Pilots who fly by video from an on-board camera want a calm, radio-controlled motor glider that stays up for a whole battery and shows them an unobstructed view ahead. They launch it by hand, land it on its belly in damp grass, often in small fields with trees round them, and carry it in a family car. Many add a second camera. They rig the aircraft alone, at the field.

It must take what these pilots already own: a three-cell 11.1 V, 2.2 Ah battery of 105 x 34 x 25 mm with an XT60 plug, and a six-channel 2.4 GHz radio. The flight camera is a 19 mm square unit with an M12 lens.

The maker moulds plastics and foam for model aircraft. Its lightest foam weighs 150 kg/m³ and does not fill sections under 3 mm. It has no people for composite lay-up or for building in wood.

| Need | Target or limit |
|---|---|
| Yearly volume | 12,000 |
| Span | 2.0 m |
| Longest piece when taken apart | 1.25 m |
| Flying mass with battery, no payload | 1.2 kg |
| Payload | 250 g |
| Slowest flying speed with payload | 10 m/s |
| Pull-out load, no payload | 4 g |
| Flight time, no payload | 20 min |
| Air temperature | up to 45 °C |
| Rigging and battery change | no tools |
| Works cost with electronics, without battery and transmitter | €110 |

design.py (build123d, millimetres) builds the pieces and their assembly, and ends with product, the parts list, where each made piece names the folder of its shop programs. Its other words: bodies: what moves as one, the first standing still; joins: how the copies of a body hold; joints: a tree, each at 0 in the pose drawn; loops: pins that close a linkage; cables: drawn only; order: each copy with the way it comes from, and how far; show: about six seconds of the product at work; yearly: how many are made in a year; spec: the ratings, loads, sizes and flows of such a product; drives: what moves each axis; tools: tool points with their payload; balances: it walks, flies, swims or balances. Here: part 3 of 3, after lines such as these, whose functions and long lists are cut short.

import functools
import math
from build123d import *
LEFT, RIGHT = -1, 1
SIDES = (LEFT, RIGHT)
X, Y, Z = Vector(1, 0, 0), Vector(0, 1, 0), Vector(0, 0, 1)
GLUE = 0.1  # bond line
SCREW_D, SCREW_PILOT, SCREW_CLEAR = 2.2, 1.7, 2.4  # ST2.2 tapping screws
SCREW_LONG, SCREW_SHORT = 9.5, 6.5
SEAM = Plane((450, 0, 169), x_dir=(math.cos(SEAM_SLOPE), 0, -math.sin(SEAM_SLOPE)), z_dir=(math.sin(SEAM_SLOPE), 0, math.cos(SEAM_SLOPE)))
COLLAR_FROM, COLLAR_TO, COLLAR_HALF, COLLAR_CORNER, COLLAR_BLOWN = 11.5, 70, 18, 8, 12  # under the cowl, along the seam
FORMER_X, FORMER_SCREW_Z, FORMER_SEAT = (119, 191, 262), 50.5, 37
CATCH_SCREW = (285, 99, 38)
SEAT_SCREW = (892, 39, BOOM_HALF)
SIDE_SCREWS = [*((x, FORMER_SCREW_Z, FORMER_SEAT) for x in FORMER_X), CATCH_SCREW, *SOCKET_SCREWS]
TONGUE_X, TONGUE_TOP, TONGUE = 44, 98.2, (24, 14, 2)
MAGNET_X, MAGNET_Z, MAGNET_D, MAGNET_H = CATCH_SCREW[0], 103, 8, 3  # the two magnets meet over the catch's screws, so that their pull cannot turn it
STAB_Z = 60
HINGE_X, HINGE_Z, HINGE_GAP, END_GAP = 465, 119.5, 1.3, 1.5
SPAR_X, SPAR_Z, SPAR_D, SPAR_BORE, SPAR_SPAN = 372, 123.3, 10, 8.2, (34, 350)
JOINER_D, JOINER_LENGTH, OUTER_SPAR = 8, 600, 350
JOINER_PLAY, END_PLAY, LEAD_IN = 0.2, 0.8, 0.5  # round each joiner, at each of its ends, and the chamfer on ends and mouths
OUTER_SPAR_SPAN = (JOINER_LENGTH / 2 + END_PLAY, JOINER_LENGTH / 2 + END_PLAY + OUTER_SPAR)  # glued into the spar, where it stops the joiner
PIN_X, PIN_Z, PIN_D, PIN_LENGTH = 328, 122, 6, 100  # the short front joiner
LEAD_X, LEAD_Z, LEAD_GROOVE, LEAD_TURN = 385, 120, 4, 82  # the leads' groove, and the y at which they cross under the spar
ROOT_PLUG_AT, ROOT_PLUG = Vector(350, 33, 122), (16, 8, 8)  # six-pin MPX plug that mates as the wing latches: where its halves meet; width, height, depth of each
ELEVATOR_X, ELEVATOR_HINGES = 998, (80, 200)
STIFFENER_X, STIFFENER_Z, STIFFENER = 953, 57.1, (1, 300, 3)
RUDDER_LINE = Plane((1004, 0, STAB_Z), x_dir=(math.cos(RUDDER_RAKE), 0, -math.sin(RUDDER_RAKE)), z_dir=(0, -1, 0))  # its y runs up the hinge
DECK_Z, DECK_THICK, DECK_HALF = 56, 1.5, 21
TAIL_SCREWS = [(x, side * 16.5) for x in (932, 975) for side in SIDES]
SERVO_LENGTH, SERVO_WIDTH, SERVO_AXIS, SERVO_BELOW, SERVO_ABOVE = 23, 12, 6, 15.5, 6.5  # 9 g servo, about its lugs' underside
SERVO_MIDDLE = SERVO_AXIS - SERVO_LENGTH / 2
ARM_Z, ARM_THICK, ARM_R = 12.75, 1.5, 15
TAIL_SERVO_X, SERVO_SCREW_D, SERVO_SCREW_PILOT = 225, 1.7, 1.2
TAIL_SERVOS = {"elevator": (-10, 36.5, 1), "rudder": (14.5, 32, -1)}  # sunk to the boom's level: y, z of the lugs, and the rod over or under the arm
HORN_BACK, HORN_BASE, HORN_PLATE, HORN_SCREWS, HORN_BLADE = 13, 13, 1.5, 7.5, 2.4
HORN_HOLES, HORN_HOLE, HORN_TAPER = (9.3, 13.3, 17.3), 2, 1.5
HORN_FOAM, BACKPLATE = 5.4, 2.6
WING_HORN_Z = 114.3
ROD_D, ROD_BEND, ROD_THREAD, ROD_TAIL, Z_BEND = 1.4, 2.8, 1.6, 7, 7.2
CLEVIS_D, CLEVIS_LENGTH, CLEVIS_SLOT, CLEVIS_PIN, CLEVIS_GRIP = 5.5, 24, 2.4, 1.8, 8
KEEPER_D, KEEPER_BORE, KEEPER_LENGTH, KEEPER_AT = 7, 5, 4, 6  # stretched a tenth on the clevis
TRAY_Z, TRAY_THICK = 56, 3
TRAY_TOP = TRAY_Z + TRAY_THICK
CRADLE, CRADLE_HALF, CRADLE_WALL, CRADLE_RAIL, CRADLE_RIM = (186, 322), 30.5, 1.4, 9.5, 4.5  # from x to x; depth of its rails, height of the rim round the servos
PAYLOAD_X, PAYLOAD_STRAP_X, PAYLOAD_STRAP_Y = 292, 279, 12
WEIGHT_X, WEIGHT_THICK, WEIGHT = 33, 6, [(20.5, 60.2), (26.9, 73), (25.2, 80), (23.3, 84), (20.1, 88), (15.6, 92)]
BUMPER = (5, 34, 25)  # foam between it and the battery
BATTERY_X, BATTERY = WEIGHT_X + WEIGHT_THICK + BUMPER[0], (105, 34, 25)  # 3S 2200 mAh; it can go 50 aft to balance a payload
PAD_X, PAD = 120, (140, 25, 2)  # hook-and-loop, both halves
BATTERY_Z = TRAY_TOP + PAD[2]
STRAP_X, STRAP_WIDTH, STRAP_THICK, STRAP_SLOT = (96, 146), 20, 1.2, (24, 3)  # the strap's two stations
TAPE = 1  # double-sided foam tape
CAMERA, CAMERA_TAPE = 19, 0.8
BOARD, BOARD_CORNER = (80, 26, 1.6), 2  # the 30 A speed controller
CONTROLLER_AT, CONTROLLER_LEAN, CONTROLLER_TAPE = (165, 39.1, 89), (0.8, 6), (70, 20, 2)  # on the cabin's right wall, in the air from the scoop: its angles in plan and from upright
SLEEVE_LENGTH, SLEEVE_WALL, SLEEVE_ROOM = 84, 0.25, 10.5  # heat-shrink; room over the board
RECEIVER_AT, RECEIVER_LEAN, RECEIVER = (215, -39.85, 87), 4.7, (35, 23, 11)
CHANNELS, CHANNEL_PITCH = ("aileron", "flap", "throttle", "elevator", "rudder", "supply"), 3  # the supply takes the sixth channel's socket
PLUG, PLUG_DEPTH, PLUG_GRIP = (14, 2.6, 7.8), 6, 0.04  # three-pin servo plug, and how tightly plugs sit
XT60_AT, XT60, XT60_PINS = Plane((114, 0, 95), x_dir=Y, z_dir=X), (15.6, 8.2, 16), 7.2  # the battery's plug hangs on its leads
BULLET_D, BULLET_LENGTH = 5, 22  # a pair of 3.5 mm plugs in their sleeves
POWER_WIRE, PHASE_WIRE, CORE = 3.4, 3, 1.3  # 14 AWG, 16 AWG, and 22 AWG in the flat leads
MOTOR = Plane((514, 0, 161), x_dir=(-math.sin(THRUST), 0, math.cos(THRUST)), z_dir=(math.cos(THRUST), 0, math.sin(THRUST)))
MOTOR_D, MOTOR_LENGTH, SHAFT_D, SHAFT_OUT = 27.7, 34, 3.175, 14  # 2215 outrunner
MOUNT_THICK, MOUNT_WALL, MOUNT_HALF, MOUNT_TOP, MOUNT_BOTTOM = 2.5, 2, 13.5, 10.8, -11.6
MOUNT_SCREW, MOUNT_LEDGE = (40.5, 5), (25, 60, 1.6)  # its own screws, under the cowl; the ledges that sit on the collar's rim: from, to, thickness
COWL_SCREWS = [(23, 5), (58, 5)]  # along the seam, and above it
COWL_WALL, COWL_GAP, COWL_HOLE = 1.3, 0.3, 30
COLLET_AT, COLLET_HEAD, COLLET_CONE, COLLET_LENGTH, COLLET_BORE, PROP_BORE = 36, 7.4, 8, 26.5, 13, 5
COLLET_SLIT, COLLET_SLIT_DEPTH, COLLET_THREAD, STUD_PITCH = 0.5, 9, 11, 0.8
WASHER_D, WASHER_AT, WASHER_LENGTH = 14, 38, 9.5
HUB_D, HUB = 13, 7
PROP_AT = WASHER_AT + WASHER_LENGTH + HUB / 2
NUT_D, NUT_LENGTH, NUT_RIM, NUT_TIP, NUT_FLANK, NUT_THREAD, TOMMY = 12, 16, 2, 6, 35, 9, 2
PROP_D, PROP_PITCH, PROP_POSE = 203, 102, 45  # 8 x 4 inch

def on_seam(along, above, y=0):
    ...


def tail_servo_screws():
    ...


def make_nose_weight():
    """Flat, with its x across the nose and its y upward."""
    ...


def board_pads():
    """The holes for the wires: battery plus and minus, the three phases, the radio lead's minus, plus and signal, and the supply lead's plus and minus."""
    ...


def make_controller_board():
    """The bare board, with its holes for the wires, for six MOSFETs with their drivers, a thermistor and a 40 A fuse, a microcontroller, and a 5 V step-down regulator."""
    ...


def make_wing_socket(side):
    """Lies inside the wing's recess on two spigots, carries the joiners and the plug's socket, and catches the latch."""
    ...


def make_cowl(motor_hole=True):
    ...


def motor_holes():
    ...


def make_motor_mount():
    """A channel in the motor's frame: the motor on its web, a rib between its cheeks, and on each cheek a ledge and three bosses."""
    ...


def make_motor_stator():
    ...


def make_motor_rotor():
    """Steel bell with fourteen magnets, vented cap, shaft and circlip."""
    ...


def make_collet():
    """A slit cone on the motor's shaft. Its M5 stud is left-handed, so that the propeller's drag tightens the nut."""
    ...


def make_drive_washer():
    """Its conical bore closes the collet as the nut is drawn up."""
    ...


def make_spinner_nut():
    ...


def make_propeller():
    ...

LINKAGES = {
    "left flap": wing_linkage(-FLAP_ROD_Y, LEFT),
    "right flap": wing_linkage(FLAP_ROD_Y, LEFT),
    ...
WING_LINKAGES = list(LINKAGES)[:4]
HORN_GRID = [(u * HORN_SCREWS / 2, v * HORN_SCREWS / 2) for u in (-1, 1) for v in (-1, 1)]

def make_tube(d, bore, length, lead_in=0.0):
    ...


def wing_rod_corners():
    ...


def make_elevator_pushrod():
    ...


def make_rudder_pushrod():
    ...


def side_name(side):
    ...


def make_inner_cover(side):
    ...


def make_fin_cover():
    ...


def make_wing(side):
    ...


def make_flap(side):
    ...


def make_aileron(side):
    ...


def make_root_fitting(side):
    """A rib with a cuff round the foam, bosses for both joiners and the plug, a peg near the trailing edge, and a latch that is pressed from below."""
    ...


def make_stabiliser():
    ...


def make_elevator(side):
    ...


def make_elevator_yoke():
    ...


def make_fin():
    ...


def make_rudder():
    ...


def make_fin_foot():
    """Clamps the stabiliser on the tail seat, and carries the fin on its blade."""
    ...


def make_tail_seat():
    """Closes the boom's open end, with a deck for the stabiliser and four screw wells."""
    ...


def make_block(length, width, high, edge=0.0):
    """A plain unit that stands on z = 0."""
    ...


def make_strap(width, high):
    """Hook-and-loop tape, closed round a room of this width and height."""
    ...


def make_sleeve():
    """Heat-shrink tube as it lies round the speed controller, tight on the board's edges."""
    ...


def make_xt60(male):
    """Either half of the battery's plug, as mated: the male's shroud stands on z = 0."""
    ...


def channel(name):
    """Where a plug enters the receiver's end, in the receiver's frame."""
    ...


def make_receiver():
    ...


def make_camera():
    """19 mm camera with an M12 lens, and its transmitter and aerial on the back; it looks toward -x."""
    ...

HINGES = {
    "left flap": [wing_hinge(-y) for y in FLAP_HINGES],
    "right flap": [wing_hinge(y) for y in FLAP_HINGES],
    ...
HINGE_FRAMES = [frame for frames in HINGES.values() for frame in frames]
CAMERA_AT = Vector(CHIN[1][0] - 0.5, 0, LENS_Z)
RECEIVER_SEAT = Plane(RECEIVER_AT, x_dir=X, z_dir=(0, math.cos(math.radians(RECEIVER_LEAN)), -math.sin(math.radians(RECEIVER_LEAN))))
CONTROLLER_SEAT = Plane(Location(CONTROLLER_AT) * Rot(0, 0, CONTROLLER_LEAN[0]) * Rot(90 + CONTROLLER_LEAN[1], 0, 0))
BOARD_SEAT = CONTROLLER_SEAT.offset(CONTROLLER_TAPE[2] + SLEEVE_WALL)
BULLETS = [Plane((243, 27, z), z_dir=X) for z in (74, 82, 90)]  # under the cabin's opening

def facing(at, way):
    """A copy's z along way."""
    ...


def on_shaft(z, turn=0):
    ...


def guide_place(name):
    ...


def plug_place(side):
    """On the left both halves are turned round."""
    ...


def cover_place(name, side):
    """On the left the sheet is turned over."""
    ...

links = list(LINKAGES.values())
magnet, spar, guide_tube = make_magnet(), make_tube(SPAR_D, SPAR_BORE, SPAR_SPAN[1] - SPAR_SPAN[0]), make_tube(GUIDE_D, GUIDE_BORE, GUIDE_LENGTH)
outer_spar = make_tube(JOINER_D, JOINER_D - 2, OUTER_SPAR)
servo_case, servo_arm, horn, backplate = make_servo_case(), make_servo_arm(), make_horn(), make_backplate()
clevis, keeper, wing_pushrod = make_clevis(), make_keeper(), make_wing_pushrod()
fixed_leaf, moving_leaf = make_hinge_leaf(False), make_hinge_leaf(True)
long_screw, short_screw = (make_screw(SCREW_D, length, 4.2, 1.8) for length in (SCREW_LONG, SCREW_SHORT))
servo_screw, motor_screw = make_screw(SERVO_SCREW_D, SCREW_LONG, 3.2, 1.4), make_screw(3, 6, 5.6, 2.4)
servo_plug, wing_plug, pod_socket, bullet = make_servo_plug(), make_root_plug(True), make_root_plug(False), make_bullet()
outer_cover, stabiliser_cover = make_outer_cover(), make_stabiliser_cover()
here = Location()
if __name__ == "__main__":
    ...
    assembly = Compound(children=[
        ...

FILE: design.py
        Plane.YZ.offset(WEIGHT_X).location * make_nose_weight(),  # Nose weight-1
        *[guide_place(name) * guide_tube for name in ("elevator", "rudder")],  # Guide tube
        here * make_wing_socket(LEFT),  # Left wing socket-1
        here * make_wing_socket(RIGHT),  # Right wing socket-1
        *[plug_place(side) * pod_socket for side in SIDES],  # Lead socket
        *[plug_place(side) * wing_plug for side in SIDES],  # Lead plug
        *[facing((x, side * y, z), Y * side) * short_screw for x, z, y in (*SIDE_SCREWS, SEAT_SCREW) for side in SIDES],  # Side screw
        SEAM.location * make_cowl(),  # Motor cowl-1
        *[facing(on_seam(*at, side * (COLLAR_HALF + GLUE + COWL_WALL)), Y * side) * long_screw for at in COWL_SCREWS for side in SIDES],  # Cowl screw
        on_shaft(0) * make_motor_mount(),  # Motor mount-1
        *[facing(on_seam(*MOUNT_SCREW, side * COLLAR_HALF), Y * side) * short_screw for side in SIDES],  # Mount screw
        *[on_shaft(-MOUNT_THICK) * facing((x, y, 0), -Z) * motor_screw for x, y in motor_holes()],  # Motor screw, thread lock
        on_shaft(0) * make_motor_stator(),  # Motor stator-1
        on_shaft(0) * make_motor_rotor(),  # Motor rotor-1
        on_shaft(COLLET_AT) * make_collet(),  # Collet-1
        on_shaft(WASHER_AT) * make_drive_washer(),  # Drive washer-1
        on_shaft(PROP_AT, -PROP_POSE) * make_propeller(),  # Propeller-1
        on_shaft(PROP_AT + HUB / 2) * make_spinner_nut(),  # Spinner nut-1
        here * make_wing(LEFT),  # Left wing-1
        here * make_wing(RIGHT),  # Right wing-1
        here * make_root_fitting(LEFT),  # Left root fitting-1
        here * make_root_fitting(RIGHT),  # Right root fitting-1
        *[facing((SPAR_X, side * SPAR_SPAN[0], SPAR_Z), Y * side) * spar for side in SIDES],  # Spar
        *[facing((SPAR_X, side * OUTER_SPAR_SPAN[0], SPAR_Z), Y * side) * outer_spar for side in SIDES],  # Outer spar
        cover_place("inner", LEFT) * make_inner_cover(LEFT),  # Left inner cover-1
        cover_place("inner", RIGHT) * make_inner_cover(RIGHT),  # Right inner cover-1
        *[cover_place("outer", side) * outer_cover for side in SIDES],  # Outer cover
        facing((SPAR_X, -JOINER_LENGTH / 2, SPAR_Z), Y) * make_tube(JOINER_D, JOINER_D - 2, JOINER_LENGTH, LEAD_IN),  # Main joiner-1
        facing((PIN_X, -PIN_LENGTH / 2, PIN_Z), Y) * make_tube(PIN_D, PIN_D - 2, PIN_LENGTH, LEAD_IN),  # Front joiner-1
        here * make_flap(LEFT),  # Left flap-1
        here * make_flap(RIGHT),  # Right flap-1
        here * make_aileron(LEFT),  # Left aileron-1
        here * make_aileron(RIGHT),  # Right aileron-1
        here * make_tail_seat(),  # Tail seat-1
        here * make_stabiliser(),  # Stabiliser-1
        Pos(STIFFENER_X, 0, STIFFENER_Z) * make_block(*STIFFENER),  # Stiffener-1
        *[cover_place("stabiliser", side) * stabiliser_cover for side in SIDES],  # Stabiliser cover
        here * make_elevator(LEFT),  # Left elevator-1
        here * make_elevator(RIGHT),  # Right elevator-1
        Pos(ELEVATOR_X, 0, STAB_Z) * make_elevator_yoke(),  # Elevator yoke-1
        here * make_fin_foot(),  # Fin foot-1
        here * make_fin(),  # Fin-1
        cover_place("fin", RIGHT) * make_fin_cover(),  # Fin cover-1
        here * make_rudder(),  # Rudder-1
        *[facing((x, y, DECK_Z - DECK_THICK), -Z) * long_screw for x, y in TAIL_SCREWS],  # Tail screw
        *[frame.location * fixed_leaf for frame in HINGE_FRAMES],  # Fixed hinge leaf
        *[frame.location * moving_leaf for frame in HINGE_FRAMES],  # Moving hinge leaf
        *[link["servo"].location * servo_case for link in links],  # Servo case
        *[link["arm"].location * servo_arm for link in links],  # Servo arm
        *[Pos(at) * servo_screw for at in tail_servo_screws()],  # Servo screw
        *[link["horn"].location * horn for link in links],  # Horn
        *[link["horn"].location * Pos(0, 0, -HORN_FOAM - BACKPLATE) * backplate for link in links],  # Backplate
        *[link["horn"].location * Pos(u, v, HORN_PLATE) * long_screw for link in links for u, v in HORN_GRID],  # Horn screw
        *[LINKAGES[name]["rod"].location * wing_pushrod for name in WING_LINKAGES],  # Wing pushrod
        here * make_elevator_pushrod(),  # Elevator pushrod-1
        here * make_rudder_pushrod(),  # Rudder pushrod-1
        *[link["clevis"].location * clevis for link in links],  # Clevis
        *[link["clevis"].location * facing((-KEEPER_AT, 0, 0), -X) * keeper for link in links],  # Keeper
        Pos(PAD_X, 0, TRAY_TOP) * make_block(*PAD),  # Battery pad-1
        Pos(BATTERY_X + BATTERY[0] / 2, 0, BATTERY_Z) * make_block(*BATTERY, 2),  # Battery-1
        Pos(BATTERY_X - BUMPER[0] / 2, 0, BATTERY_Z) * make_block(*BUMPER),  # Battery bumper-1
        Pos(STRAP_X[0], 0, (TRAY_Z + BATTERY_Z + BATTERY[2]) / 2) * make_strap(BATTERY[1], BATTERY[2] + BATTERY_Z - TRAY_Z),  # Battery strap-1
        Pos(PAYLOAD_STRAP_X, 0, TRAY_Z - CRADLE_WALL / 2) * make_strap(2 * PAYLOAD_STRAP_Y - STRAP_SLOT[1], CRADLE_WALL),  # Payload strap-1
        Pos(CAMERA_AT) * make_camera(),  # Camera-1
        Pos(CAMERA_AT) * Pos(13.5, 0, -CAMERA / 2 - CAMERA_TAPE) * make_block(9, CAMERA, CAMERA_TAPE),  # Camera tape-1
        RECEIVER_SEAT.location * make_block(*RECEIVER[:2], TAPE),  # Receiver tape-1
        RECEIVER_SEAT.offset(TAPE).location * make_receiver(),  # Receiver-1
        *[RECEIVER_SEAT.offset(TAPE).location * Pos(channel(name)) * servo_plug for name in CHANNELS],  # Servo plug
        *[frame.location * bullet for frame in BULLETS],  # Bullet plug
        XT60_AT.location * make_xt60(True),  # Controller plug-1
        XT60_AT.location * make_xt60(False),  # Battery plug-1
        CONTROLLER_SEAT.location * make_block(*CONTROLLER_TAPE),  # Controller tape-1
        BOARD_SEAT.location * make_sleeve(),  # Controller sleeve-1
        BOARD_SEAT.location * make_controller_board(),  # Speed controller-1
    ])


# ================================================================ the product
def copies(name, first, count=1):
    return [f"{name}-{k}" for k in range(first, first + count)]


def made(folder, material, finish, **more):
    return {"folder": folder, "material": material, "finish": finish, **more}


def put(names, way, travel):
    return {"put": [names] if isinstance(names, str) else names, "from": list(way), "travel": travel}


SURFACES = {"left flap": ["Left flap-1"], "right flap": ["Right flap-1"], "left aileron": ["Left aileron-1"], "right aileron": ["Right aileron-1"], "elevator": ["Right elevator-1", "Left elevator-1", "Elevator yoke-1"], "rudder": ["Rudder-1"]}
THROWS = {"left flap": [0, 35], "right flap": [0, 35], "left aileron": [-20, 20], "right aileron": [-20, 20], "elevator": [-20, 20], "rudder": [-25, 25]}
RODS = dict(zip(LINKAGES, [*copies("Wing pushrod", 1, 4), "Elevator pushrod-1", "Rudder pushrod-1"]))
CARRIERS = dict(zip(LINKAGES, ["Left wing-1", "Right wing-1", "Left wing-1", "Right wing-1", "Stabiliser-1", "Fin-1"]))
NUMBER = {name: k for k, name in enumerate(LINKAGES, 1)}
SERVO = "9 g servo 5 V 0.16 N m with potentiometer"
MOTOR_NAME = "brushless outrunner motor 2215 1400 KV 11.1 V 250 W"


def leaves(name, kind):
    return copies(f"{kind} hinge leaf", HINGE_FRAMES.index(HINGES[name][0]) + 1, len(HINGES[name]))


def horn_screws(name):
    return copies("Horn screw", 4 * NUMBER[name] - 3, 4)


def side_screws(k):
    return copies("Side screw", 2 * k + 1, 2)


bodies = {"airframe": ["Fuselage shell-1"], "propeller": ["Motor rotor-1", "Collet-1", "Drive washer-1", "Propeller-1", "Spinner nut-1"]}
joints = [{"name": "propeller", "type": "hinge", "on": "airframe", "moves": "propeller", "at": MOTOR.origin, "axis": -MOTOR.z_dir}]
drives = [{"joint": "propeller", "by": ["Motor stator-1", "Motor rotor-1"], "rated": 0.1, "peak": 0.2, "speed": 72000}]
loops = []
joins = [
    ["Canopy tongue-1", "Canopy-1", "glue"], ["Magnet-1", "Canopy catch-1", "glue"], ["Magnet-2", "Canopy-1", "glue"], ["Magnet-2", "Magnet-1", "magnet"],
    *[["Tray-1", other, "glue"] for other in ("Former-1", "Servo cradle-1", "Battery pad-1")],
    *[["Nose weight-1", other, "glue"] for other in ("Fuselage shell-1", "Battery bumper-1")], ["Canopy catch-1", "Fuselage shell-1", "glue"],
    *[[tube, other, "glue"] for tube in copies("Guide tube", 1, 2) for other in ("Servo cradle-1", "Fuselage shell-1")],
    ["Collet-1", "Motor rotor-1", "clamp"],  # the slit is shut by the drive washer's cone and the nut, not by a screw across it
    *[[cover, "Stabiliser-1", "glue"] for cover in copies("Stabiliser cover", 1, 2)], ["Fin cover-1", "Fin-1", "glue"],
    ["Tail seat-1", "Fuselage shell-1", "glue"], ["Stiffener-1", "Stabiliser-1", "glue"], ["Fin foot-1", "Fin-1", "glue"],
    ["Elevator yoke-1", "Left elevator-1", "glue"], ["Elevator yoke-1", "Right elevator-1", "glue"],
    ["Battery strap-1", "Battery-1", "tie"], ["Battery strap-1", "Tray-1", "tie"], ["Payload strap-1", "Servo cradle-1", "tie"],  # the strap closes on itself, and the pad's hooks keep the battery from sliding
    *[[tape, other, "glue"] for tape, unit in (("Camera tape-1", "Camera-1"), ("Receiver tape-1", "Receiver-1"), ("Controller tape-1", "Controller sleeve-1")) for other in (unit, "Fuselage shell-1")],  # the tapes' own adhesive
    ["Controller sleeve-1", "Speed controller-1", "press"],  # shrunk on
    ["Battery plug-1", "Controller plug-1", "press"],  # held by its sprung pins, and pulled by hand
    *[[plug, "Receiver-1", "press"] for plug in copies("Servo plug", 1, len(CHANNELS))],  # held by their sprung contacts, and pulled by hand
]
for k, word in enumerate(("Left", "Right"), 1):
    joins += [[f"{word} wing-1", other, "glue"] for other in (f"{word} root fitting-1", f"Spar-{k}", f"Outer spar-{k}", f"{word} inner cover-1", f"Outer cover-{k}")]
    joins += [[f"Spar-{k}", f"{word} root fitting-1", "glue"], [f"Outer spar-{k}", f"Spar-{k}", "glue"], [f"{word} root fitting-1", f"{word} wing socket-1", "snap"]]
    joins += [[f"{word} wing socket-1", "Fuselage shell-1", "glue"], [f"Lead socket-{k}", f"{word} wing socket-1", "glue"], [f"Lead plug-{k}", f"{word} root fitting-1", "glue"]]
for name, link in LINKAGES.items():
    k, hinge = NUMBER[name], HINGES[name][0]
    bodies[name] = [*SURFACES[name], *leaves(name, "Moving"), f"Horn-{k}", f"Backplate-{k}", *horn_screws(name)]
    bodies[f"{name} servo"] = [f"Servo arm-{k}"]
    bodies[f"{name} rod"] = [RODS[name], f"Clevis-{k}", f"Keeper-{k}"]
    joints += [
        {"name": name, "type": "hinge", "on": "airframe", "moves": name, "at": hinge.origin, "axis": hinge.y_dir, "range": THROWS[name]},
        {"name": f"{name} servo", "type": "hinge", "on": "airframe", "moves": f"{name} servo", "at": link["servo"].origin, "axis": link["servo"].z_dir},
        {"name": f"{name} rod", "type": "hinge" if name in WING_LINKAGES else "ball", "on": f"{name} servo", "moves": f"{name} rod", "at": link["eye"], "axis": link["servo"].z_dir},
    ]
    loops.append({"between": [f"{name} rod", name], "at": link["pin"], **({"axis": Y} if name in WING_LINKAGES else {"type": "ball"})})
    gearing = (HINGE_Z - WING_HORN_Z + HORN_HOLES[1] if name in WING_LINKAGES else HORN_FOAM / 2 + HORN_HOLES[2]) / ARM_R
    drives.append({"joint": name, "by": [f"Servo case-{k}", f"Servo arm-{k}"], "rated": round(0.06 * gearing, 3), "peak": round(0.16 * gearing, 2), "speed": round(540 / gearing, -1)})
    joins += [[leaf, CARRIERS[name], "glue"] for leaf in leaves(name, "Fixed")]
    joins += [[leaf, "Left elevator-1" if name == "elevator" and n < 2 else SURFACES[name][0], "glue"] for n, leaf in enumerate(leaves(name, "Moving"))]
    joins.append([f"Keeper-{k}", f"Clevis-{k}", "press"])
    if name in WING_LINKAGES:
        joins.append([f"Servo case-{k}", CARRIERS[name], "glue"])


def surface_steps(name):
    """A control surface with its horn and hinges, built aside."""
    k, out, aft = NUMBER[name], LINKAGES[name]["horn"].z_dir, HINGES[name][0].x_dir
    first, *rest = SURFACES[name]
    steps = [{"put": [first]}, put(f"Horn-{k}", out, 25), put(f"Backplate-{k}", -out, 15), put(horn_screws(name), out, 30)]
    if rest:
        steps += [put("Elevator yoke-1", -X, 25), put("Left elevator-1", X, 25)]
    return {"group": name, "steps": steps + [put([a, b], -aft, 15) for a, b in zip(leaves(name, "Fixed"), leaves(name, "Moving"))]}


def clevis_steps(name):
    # screwed on to length first, then snapped shut through the horn, and the keeper slid up last
    k, along = NUMBER[name], LINKAGES[name]["clevis"].x_dir
    return [{"group": f"{name} clevis", "steps": [{"put": [f"Clevis-{k}"]}, put(f"Keeper-{k}", -along, 20)]}, put(f"@{name} clevis", along, 20)]


def wing_steps(side):
    """Servos and leads are laid in the open wing and soldered to the plug; then the film closes it."""
    word, k, names = side_name(side).title(), SIDES.index(side) + 1, [f"{side_name(side)} {kind}" for kind in ("flap", "aileron")]
    spar = {"group": f"{side_name(side)} spar", "steps": [{"put": [f"Spar-{k}"]}, put(f"Outer spar-{k}", Y * side, 100)]}
    steps = [spar, {"put": [f"{word} wing-1"]}, put(f"@{side_name(side)} spar", -Z, 25), put(f"{word} root fitting-1", Y * -side, 50)]
    steps += [*(put([f"Servo case-{NUMBER[name]}", f"Servo arm-{NUMBER[name]}"], -Z, 25) for name in names), put(f"Lead plug-{k}", Y * -side, 25), put([f"{word} inner cover-1", f"Outer cover-{k}"], -Z, 25)]
    for name in names:
        steps += [{"put": [RODS[name]], "in_place": "threaded"}, *clevis_steps(name), surface_steps(name), put(f"@{name}", X, 25)]  # the rod's Z-bend is hooked through the arm
    return {"group": f"{side_name(side)} wing", "steps": steps}


def socket_steps(side):
    """The socket is cemented with its spigots in the shell's holes, which hold it while its screws go in."""
    word, k = side_name(side).title(), SIDES.index(side)
    group = {"group": f"{side_name(side)} socket", "steps": [{"put": [f"{word} wing socket-1"]}, put(f"Lead socket-{k + 1}", Y * side, 20)]}
    return [group, through_cabin(f"@{side_name(side)} socket", SPAR_X, [0, -18 * side, 0]), put([side_screws(4)[k], side_screws(5)[k]], Y * side, 20)]


def screw_pair(names):
    return [put(name, Y * side, 20) for name, side in zip(names, SIDES)]


def through_cabin(name, x, *first):
    """From its place along the pod to the cabin's opening, and up."""
    return {"put": [name], "path": [*first, [170 - x, 0, 0], [0, 0, 170]]}


order = [
    {"put": ["Fuselage shell-1"]},
    through_cabin("Nose weight-1", WEIGHT_X),
    *socket_steps(LEFT), *socket_steps(RIGHT),
    {"group": "camera", "steps": [{"put": ["Camera-1"]}, put("Camera tape-1", -Z, 5)]},
    through_cabin("@camera", CAMERA_AT.X + 20, [20, 0, 2]),
    {"group": "cradle", "steps": [{"put": ["Servo cradle-1"]}, {"put": ["Payload strap-1"], "in_place": "tied"}]},
    {"put": ["@cradle"], "turn": {"at": [0, 0, FORMER_SCREW_Z], "axis": X, "angle": 55}, "path": [[0, -3, 15], [-60, 0, 0], [0, 0, 150]]},
    *screw_pair(side_screws(1)), *screw_pair(side_screws(2)),
    # each servo's lead goes down beside its hanger first
    *[put([f"Servo case-{NUMBER[name]}", f"Servo arm-{NUMBER[name]}"], Z, 160) for name in TAIL_SERVOS], put(copies("Servo screw", 1, 4), Z, 160),
    {"put": ["Former-1"], "turn": {"at": [FORMER_X[0], 0, FORMER_SCREW_Z], "axis": Z, "angle": 90}, "path": [[25, 0, 20], [0, 0, 130]]},
    {"group": "tray", "steps": [{"put": ["Tray-1"]}, put("Battery pad-1", Z, 15)]},
    {"put": ["@tray"], "path": [[0, 0, 6], [45, 0, 0], [0, 0, 130]]}, *screw_pair(side_screws(0)),  # the tray keeps the former from turning with its screws
    through_cabin("Battery bumper-1", BATTERY_X, [0, 0, 1]),
    {"group": "motor", "steps": [{"put": ["Motor mount-1"]}, put(["Motor stator-1", "Motor rotor-1"], MOTOR.z_dir, 10), put(copies("Motor screw, thread lock", 1, 4), -MOTOR.z_dir, 60)]},
    put("@motor", SEAM.z_dir, 40), *screw_pair(copies("Mount screw", 1, 2)),
    {"put": ["Motor cowl-1"], "path": [list(MOTOR.z_dir * 18), [22, 0, 10], [60, 0, 0]]}, *screw_pair(copies("Cowl screw", 1, 2)), *screw_pair(copies("Cowl screw", 3, 2)),
    {"put": ["Tail seat-1"], "path": [[18, 0, 0], [0, 0, 40]]}, *screw_pair(side_screws(6)),
    # the tubes are pushed in through their slots, laid in the cradle's notches, and glued at both places in plain sight
    *[put(tube, LINKAGES[name]["clevis"].x_dir, 560) for tube, name in zip(copies("Guide tube", 1, 2), TAIL_SERVOS)],
    {"group": "stabiliser", "steps": [{"put": ["Stabiliser-1"]}, put("Stiffener-1", -Z, 15), put(copies("Stabiliser cover", 1, 2), -Z, 15), surface_steps("elevator"), put("@elevator", X, 25)]},
    put("@stabiliser", Z, 50),
    {"group": "fin", "steps": [{"put": ["Fin-1"]}, put("Fin cover-1", Y, 15), put("Fin foot-1", -Z, 30)]},
    put("@fin", Z, 30), put(copies("Tail screw", 1, 4), -Z, 40),
    surface_steps("rudder"), put("@rudder", RUDDER_LINE.x_dir, 90),
    *[{"put": [RODS[name]], "in_place": "threaded"} for name in TAIL_SERVOS],  # fed from the cabin, straight end first; the servo's arm comes off to take the Z-bend
    *clevis_steps("elevator"), *clevis_steps("rudder"),
    {"group": "receiver", "steps": [{"put": ["Receiver-1"]}, put("Receiver tape-1", -RECEIVER_SEAT.z_dir, 5)]},
    {"put": ["@receiver"], "path": [[0, 25, 0], [0, 0, 100]]},
    {"group": "controller", "steps": [{"put": ["Speed controller-1"]}, put("Controller sleeve-1", BOARD_SEAT.x_dir, 90), put("Controller tape-1", -BOARD_SEAT.z_dir, 5)]},
    {"put": ["@controller"], "path": [[0, -25, 0], [0, 0, 100]]},  # its supply lead is soldered to the camera's first
    # bullets and servo plugs come in on the ends of their leads, and are joined under the cabin's opening
    {"put": copies("Bullet plug", 1, 3), "path": [[0, -10, 0], [0, 0, 100]]},
    {"put": copies("Servo plug", 1, len(CHANNELS)), "path": [[10, 0, 0], [0, 25, 0], [0, 0, 100]]},

    {"group": "catch", "steps": [{"put": ["Canopy catch-1"]}, put("Magnet-1", Z, 10)]},
    {"put": ["@catch"], "turn": {"at": [CATCH_SCREW[0], 0, CATCH_SCREW[1]], "axis": Z, "angle": 90}, "path": [[-100, 0, 0], [0, 0, 90]]}, *screw_pair(side_screws(3)),
    put("Main joiner-1", Y, 360), put("Front joiner-1", Y, 120),
    wing_steps(LEFT), put("@left wing", -Y, 300), wing_steps(RIGHT), put("@right wing", Y, 300),
    *[put(name, MOTOR.z_dir, 40) for name in ("Collet-1", "Drive washer-1", "Propeller-1", "Spinner nut-1")],
    {"put": ["Battery-1"], "path": [[0, 0, 3], [45, 0, 0], [0, 0, 120]]}, {"put": ["Battery strap-1"], "in_place": "tied"},
    put("Controller plug-1", Z, 100),  # it is soldered to the controller's leads, and comes in with them
    {"put": ["Battery plug-1"], "path": [[14, 0, 0], [0, 0, 100]]},
    {"group": "canopy", "steps": [{"put": ["Canopy-1"]}, put(["Canopy tongue-1", "Magnet-2"], -Z, 15)]},
    {"put": ["@canopy"], "turn": {"at": [TONGUE_X, 0, TONGUE_TOP - TONGUE[2] / 2], "axis": Y, "angle": -5}, "path": [[7.5, 0, 1.2], [-2, 0, 10], [-8, 0, 30], [0, 0, 70]]},
]


def cable(d, colour, *way):
    """way: points, each with the direction in which the cable passes it."""
    return {"d": d, "finish": f"{colour} rubber", "through": [["airframe", Vector(at), Vector(toward).normalized()] for at, toward in way]}


def flat_lead(colours, *way):
    """Cores that lie level, side by side."""
    return [cable(CORE, colour, *((Vector(at) + Vector(toward).cross(Z).normalized() * CORE * (k - (len(colours) - 1) / 2), toward) for at, toward in way)) for k, colour in enumerate(colours)]


def on_board(x, y, over=0.0, toward=Z):
    """A point over the speed controller's face, and a direction, both given in the board's frame and returned in the aircraft's."""
    return BOARD_SEAT.from_local_coords((x, y, BOARD[2] + over)), BOARD_SEAT.from_local_coords(toward) - BOARD_SEAT.origin


def into_receiver(name, out=0):
    """The back of a channel's plug."""
    return RECEIVER_SEAT.offset(TAPE).from_local_coords(channel(name) + X * (PLUG[0] - PLUG_DEPTH + out)), -X


def lead_exit(name):
    return LINKAGES[name]["servo"].from_local_coords((SERVO_MIDDLE - SERVO_LENGTH / 2, 0, 2.5 - SERVO_BELOW))


battery_pads, phase_pads, radio_pads, feed_pads = board_pads()
cables, SERVO_CORES, MOUTH = [], ("brown", "red", "orange"), SLEEVE_LENGTH / 2  # minus, plus and pulse; the sleeve's ends
for colour, end, (x, y) in zip(("red", "black"), (1, -1), battery_pads):
    pin, back = XT60_AT.from_local_coords((end * XT60_PINS / 2, 0, 0)), BATTERY_X + BATTERY[0]
    cables.append(cable(POWER_WIRE, colour, ((back, pin.Y, BATTERY_Z + 10), X), ((back + 15, pin.Y, BATTERY_Z + 22), Z), ((back, pin.Y, pin.Z), -X), (pin + X * (1.5 * XT60[2] + 4), -X)))
    cables.append(cable(POWER_WIRE, colour, (pin - X * 4, -X), ((pin.X - 21 + 4 * end, 16, pin.Z - 2 + 2 * end), Y), on_board(-MOUTH, y, 7.5, X), on_board(x, y, 0, -Z)))
for colour, (x, _), bullet, k in zip(("black", "red", "yellow"), phase_pads, BULLETS, (-1, 0, 1)):
    base, (front, back) = MOTOR.from_local_coords((0.2 - MOTOR_D / 2, -3.2 * k, 0.5)), (bullet.offset(end * BULLET_LENGTH / 2).origin for end in (-1, 1))
    cables.append(cable(PHASE_WIRE, colour, on_board(x, 0), on_board(x + 9, 3.5 * (k - 1), 7.5, X), on_board(MOUTH + 2, 3.5 * (k - 1), 7.5, X), (front, X)))
    cables.append(cable(PHASE_WIRE, colour, (back, X), ((290, 31, 82 + 4 * k), X), ((335, 27, 84 + 3.5 * k), (1, -0.25, 0.1)), ((412, 3.2 * k, 102), (1, 0, 0.4)), ((456, 3.2 * k, 133), (1, 0, 0.7)), (base - MOTOR.z_dir * 26, MOTOR.z_dir), (base, MOTOR.z_dir)))
for name, colours, pads, over in (("throttle", SERVO_CORES, radio_pads, 5), ("supply", SERVO_CORES[:2], feed_pads[::-1], 7)):
    for k, (colour, pad) in enumerate(zip(colours, pads)):
        lane, plug = -9.5 - (k - 0.5) * CORE, into_receiver(name)[0] + Y * 2.54 * (k - 1)
        cables.append(cable(CORE, colour, on_board(*pad), on_board(-17, lane, over, X), on_board(MOUTH, lane, over, X), ((228, 14, 66 + over + k * CORE), (1, -1, 0)), ((plug.X + 13, -18 + 2 * k, plug.Z - 2), (0.3, -1, 0.1)), (plug, -X)))
for name in WING_LINKAGES:
    start, kind = lead_exit(name), name.split()[1]
    side, up, (x, y, z), depth = math.copysign(1, start.Y), 1 if kind == "aileron" else -1, ROOT_PLUG_AT, ROOT_PLUG[2] + 3
    groove = [((LEAD_X, at, LEAD_Z + 1.2 * up), Y * -side) for at in (start.Y - side * 8, side * (LEAD_TURN + 40))]
    cables += flat_lead(SERVO_CORES, (start, -X), *groove, ((SPAR_X, side * (LEAD_TURN + 12), SPAR_Z - 7.2 + 0.7 * up), (-1, -side, 0)), ((x, side * (LEAD_TURN - 16), z + 1.6 * up), Y * -side), ((x, side * (y + depth), z + 1.6 * up), Y * -side))
    cables += flat_lead(SERVO_CORES, ((x, side * (y - depth), z + 1.6 * up), Y * -side), ((x - 12, side * 7, z - 9 + 1.6 * up), (-1, -0.3 * side, -0.5)), ((300, side * 2 - 26, 108 + 1.6 * up), (-1, -0.2, 0)), ((276, side * 2 - 29, 106 + 1.6 * up), (-1, 0, -0.3)), into_receiver(kind, 8), into_receiver(kind))
for name, k in (("elevator", 0), ("rudder", 1)):
    start, (plug, _) = lead_exit(name), into_receiver(name)
    cables += flat_lead(SERVO_CORES, (start, -X), ((198 - 5 * k, start.Y - 10, start.Z + 2), (0, -1, 0.2)), ((206 - 4 * k, -32, 38), (0.6, -0.4, 1)), ((220 - 5 * k, -34.5, 62), (1, 0, 1)), ((250, -24, 68 + 3 * k), (1, 0.5, 0.5)), (plug + Vector(11, 7, -3), (-0.3, -1, 0.5)), (plug, -X))
cables += flat_lead(SERVO_CORES[:2], (CAMERA_AT + Vector(21.5, -CAMERA / 2, 3), -Y), ((84, -27, 51), (1, -0.3, 0.3)), ((115, -32, 61), X), ((190, -33, 69), X), ((244, -33, 70), (1, 0, 0.2)), (into_receiver("supply", 15)[0] + Vector(0, 0, -8.5), (0.05, 0, 1)), (into_receiver("supply")[0] - Y * 1.27, -X))  # joins the supply lead's cores at its plug

PLASTIC = "white plastic"
product = {
    "name": "Fixed-wing FPV motor glider (radio-controlled aircraft)",
    "yearly": 12000,
    "pieces": {
        "Fuselage shell": made("shell", "ABS", PLASTIC),
        "Canopy": made("canopy", "foam", "black plastic"),
        "Canopy tongue": made("canopy_tongue", "plywood", "plywood"),
        "Canopy catch": made("canopy_catch", "ABS", PLASTIC),
        "Former": made("former", "ABS", PLASTIC),
        "Tray": made("tray", "plywood", "plywood"),
        "Servo cradle": made("servo_cradle", "ABS", PLASTIC),
        "Nose weight": made("nose_weight", "mild steel S235", "zinc steel"),
        "Motor cowl": made("cowl", "ABS", PLASTIC),
        "Motor mount": made("motor_mount", "PA6-GF30", "black plastic"),
        "Collet": made("collet", "aluminium 6061-T6", "aluminium", threads=[{"male": True, "d": 5, "pitch": STUD_PITCH, "left": True, "from": [0, 0, COLLET_LENGTH], "to": [0, 0, COLLET_LENGTH - COLLET_THREAD]}]),
        "Drive washer": made("drive_washer", "aluminium 6061-T6", "aluminium"),
        "Spinner nut": made("spinner_nut", "aluminium 6061-T6", "black anodised aluminium", threads=[{"male": False, "d": 5, "pitch": STUD_PITCH, "left": True, "from": [0, 0, 0], "to": [0, 0, NUT_THREAD]}]),
        "Propeller": made("propeller", "PA6-GF30", "black plastic"),
        **{f"{word} {piece}": made(f"{word.lower()}_{piece.replace(' ', '_')}", material, PLASTIC) for word in ("Left", "Right") for piece, material in (("wing", "foam"), ("flap", "foam"), ("aileron", "foam"), ("elevator", "foam"), ("inner cover", "PET"), ("root fitting", "ABS"), ("wing socket", "ABS"))},
        **{piece: made(piece.lower(), "foam", PLASTIC) for piece in ("Stabiliser", "Fin", "Rudder")},
        **{f"{word} cover": made(f"{word.lower()}_cover", "PET", PLASTIC) for word in ("Outer", "Stabiliser", "Fin")},
        "Tail seat": made("tail_seat", "ABS", PLASTIC),
        "Fin foot": made("fin_foot", "ABS", PLASTIC),
        "Elevator yoke": made("elevator_yoke", "spring steel", "steel"),
        "Horn": made("horn", "PA6", PLASTIC),
        "Backplate": made("backplate", "PA6", PLASTIC),
        "Clevis": made("clevis", "PA6", PLASTIC, flexible=True, set=True, threads=[{"male": False, "d": ROD_THREAD, "pitch": 0.35, "from": [-CLEVIS_LENGTH, 0, 0], "to": [CLEVIS_GRIP + 1 - CLEVIS_LENGTH, 0, 0]}]),
        "Keeper": made("keeper", "silicone", "grey rubber"),
        **{piece: made(piece.lower().replace(" ", "_"), "spring steel", "steel", flexible=piece != "Wing pushrod", threads=[{"male": True, "d": ROD_THREAD, "pitch": 0.35, "from": end, "to": end + (bend - end).normalized() * (CLEVIS_GRIP + 4)}])
           for piece, (*_, bend, end) in (("Wing pushrod", wing_rod_corners()), ("Elevator pushrod", LINKAGES["elevator"]["corners"]), ("Rudder pushrod", LINKAGES["rudder"]["corners"]))},
        "Speed controller": made("speed_controller", "FR4", "green plastic"),
        "Main joiner": {"bought": "carbon fibre tube 8 x 6 x 600", "material": "carbon fibre", "finish": "black plastic", "grams": 20},
        "Spar": {"bought": "carbon fibre sleeve tube 10 x 8.2 x 316", "material": "carbon fibre", "finish": "black plastic", "grams": 12.4},
        "Guide tube": {"bought": "carbon fibre tube 3 x 2 x 630", "material": "carbon fibre", "finish": "black plastic", "grams": 3.8},
        "Outer spar": {"bought": "carbon fibre tube 8 x 6 x 350", "material": "carbon fibre", "finish": "black plastic", "grams": 11.7},
        "Front joiner": {"bought": "carbon fibre tube 6 x 4 x 100", "material": "carbon fibre", "finish": "black plastic", "grams": 2.4},
        "Stiffener": {"bought": "carbon fibre strip 1 x 3 x 300", "material": "carbon fibre", "finish": "black plastic", "grams": 1.4},
        "Fixed hinge leaf": {"bought": "pinned nylon hinge 10 x 20", "material": "PA6", "finish": PLASTIC, "grams": 0.15},
        "Moving hinge leaf": {"bought": "pinned nylon hinge 10 x 20", "material": "PA6", "finish": PLASTIC, "grams": 0.1},
        "Servo case": {"bought": SERVO, "finish": "black plastic", "grams": 8.3},
        "Servo arm": {"bought": SERVO, "material": "acetal (POM)", "finish": PLASTIC, "grams": 0.7},
        "Motor stator": {"bought": MOTOR_NAME, "finish": "copper", "grams": 34, "threads": [{"male": False, "d": 3, "pitch": 0.5, "from": [x, y, 0], "to": [x, y, 4.5]} for x, y in motor_holes()]},
        "Motor rotor": {"bought": MOTOR_NAME, "finish": "blackened steel", "grams": 26},
        "Battery": {"bought": "lithium polymer battery 3S 11.1 V 2.2 Ah 25C", "finish": "#23459a plastic", "grams": 180},
        "Battery pad": {"bought": "self-adhesive hook-and-loop pad 140 x 25", "material": "fabric", "finish": "black fabric", "grams": 2},
        "Battery bumper": {"bought": "self-adhesive foam pad 34 x 25 x 5", "material": "foam", "finish": "grey rubber", "grams": 0.4},
        **{piece: {"bought": "hook-and-loop strap 20 x 200", "material": "fabric", "finish": "black fabric", "grams": 2} for piece in ("Battery strap", "Payload strap")},
        "Camera": {"bought": "FPV camera 19 mm with 5.8 GHz video transmitter, 5 V 1.5 W", "finish": "black plastic", "grams": 14},
        "Receiver": {"bought": "2.4 GHz receiver, 6 channels, 5 V", "finish": "dark grey plastic", "grams": 9},
        "Receiver tape": {"bought": "double-sided foam tape 35 x 20 x 1", "material": "foam", "finish": "grey rubber", "grams": 0.2},
        "Controller tape": {"bought": "double-sided foam tape 70 x 20 x 2", "material": "foam", "finish": "grey rubber", "grams": 0.5},
        "Controller sleeve": {"bought": "heat-shrink sleeve, 50 flat x 84, 125 C", "material": "PET", "finish": "black plastic", "grams": 2.2},
        "Camera tape": {"bought": "double-sided foam tape 9 x 19 x 0.8", "material": "foam", "finish": "grey rubber", "grams": 0.1},
        "Controller plug": {"bought": "XT60 plug, male, 60 A", "material": "PA6", "finish": "yellow plastic", "grams": 3.5},
        "Battery plug": {"bought": "XT60 plug, female, 60 A", "material": "PA6", "finish": "yellow plastic", "grams": 3.5},
        "Bullet plug": {"bought": "pair of 3.5 mm bullet plugs in sleeves, 40 A", "material": "brass C360", "finish": "black rubber", "grams": 1.5},
        "Servo plug": {"bought": "three-pin servo plug, 2.54 mm, 3 A", "material": "PA6", "finish": "black plastic", "grams": 0.3},
        "Lead plug": {"bought": "MPX plug, six pins, male, 10 A", "material": "PA6", "finish": "green plastic", "grams": 1.3},
        "Lead socket": {"bought": "MPX socket, six pins, female, 10 A", "material": "PA6", "finish": "green plastic", "grams": 1.3},
        "Magnet": {"bought": f"MAGNET {MAGNET_D}x{MAGNET_H}"},
        **{piece: {"bought": f"TAPPING {SCREW_D}x{length}"} for piece, length in (("Side screw", SCREW_SHORT), ("Mount screw", SCREW_SHORT), ("Cowl screw", SCREW_LONG), ("Tail screw", SCREW_LONG), ("Horn screw", SCREW_LONG))},
        "Servo screw": {"bought": f"TAPPING {SERVO_SCREW_D}x{SCREW_LONG}"},
        "Motor screw, thread lock": {"bought": "ISO7045 M3x6"},
    },
    "bodies": bodies,
    "joins": joins,
    "joints": joints,
    "loops": loops,
    "drives": drives,
    # 11.1 V, 30 A: battery, XT60, 14 AWG to the speed controller. Pulling the XT60 stops everything; there is no switch.
    # A 40 A fuse on the controller's board guards the motor's branch alone, so that the radio stays on. Battery leads and regulator have none,
    # and the pack has no protection of its own. The controller reads the battery
    # through a divider and its bridges' heat through a thermistor. Before it is sleeved it is flashed, through its six pads, with stock
    # firmware for the ATmega8, which cuts the motor at 3.2 V a cell, at 100 C, when a held propeller gives no back EMF, and without a pulse.
    # Three phases, 30 A: the controller's half bridges, 16 AWG and 3.5 mm plugs, up the pylon to the motor. It has no encoder or brake.
    # 5 V, 5 A: the controller's regulator feeds the receiver through two leads with a 3 A plug each; the throttle lead brings the pulse back.
    # From the receiver, 5 V and a pulse to each servo (0.65 A stalled; driver and potentiometer are inside): elevator and rudder directly,
    # ailerons and flaps through two Y-leads and the six-pin plug in each wing's root. The supply lead takes the sixth channel's socket, and feeds the camera (0.3 A) from behind its plug.
    # With all six servos stalled the rail carries 4.3 A.
    "cables": cables,
    "order": order,
    "balances": True,  # it flies
    "tools": [{"on": "Servo cradle-1", "at": [PAYLOAD_X, 0, TRAY_Z], "payload_kg": 0.25}],
    "show": [
        {"move": {"propeller": 1440, "left flap": 15, "right flap": 15}, "seconds": 1, "steady": True},
        {"move": {"propeller": 3600, "elevator": -20, "left flap": 0, "right flap": 0}, "seconds": 1, "steady": True},
        {"move": {"propeller": 5760, "elevator": 0, "left aileron": -20, "right aileron": 20, "rudder": -25}, "seconds": 1, "steady": True},
        {"move": {"propeller": 7920, "left aileron": 20, "right aileron": -20, "rudder": 25}, "seconds": 1.2, "steady": True},
        {"move": {"propeller": 9360, "left aileron": 0, "right aileron": 0, "rudder": 0, "elevator": 15}, "seconds": 1, "steady": True},
        {"move": {"propeller": 10080, "left flap": 35, "right flap": 35, "elevator": -10}, "seconds": 1.2},
    ],
    "spec": {
        "size": [1100, 2000, None],
        "grams": 1200,
        "volts": 11.1,
        "loads": [{"on": f"{side_name(side).title()} wing-1", "newtons": 27, "way": Z, "at": [SPAR_X, side * 450, SPAR_Z]} for side in SIDES],  # lift of four times the weight
    },
}
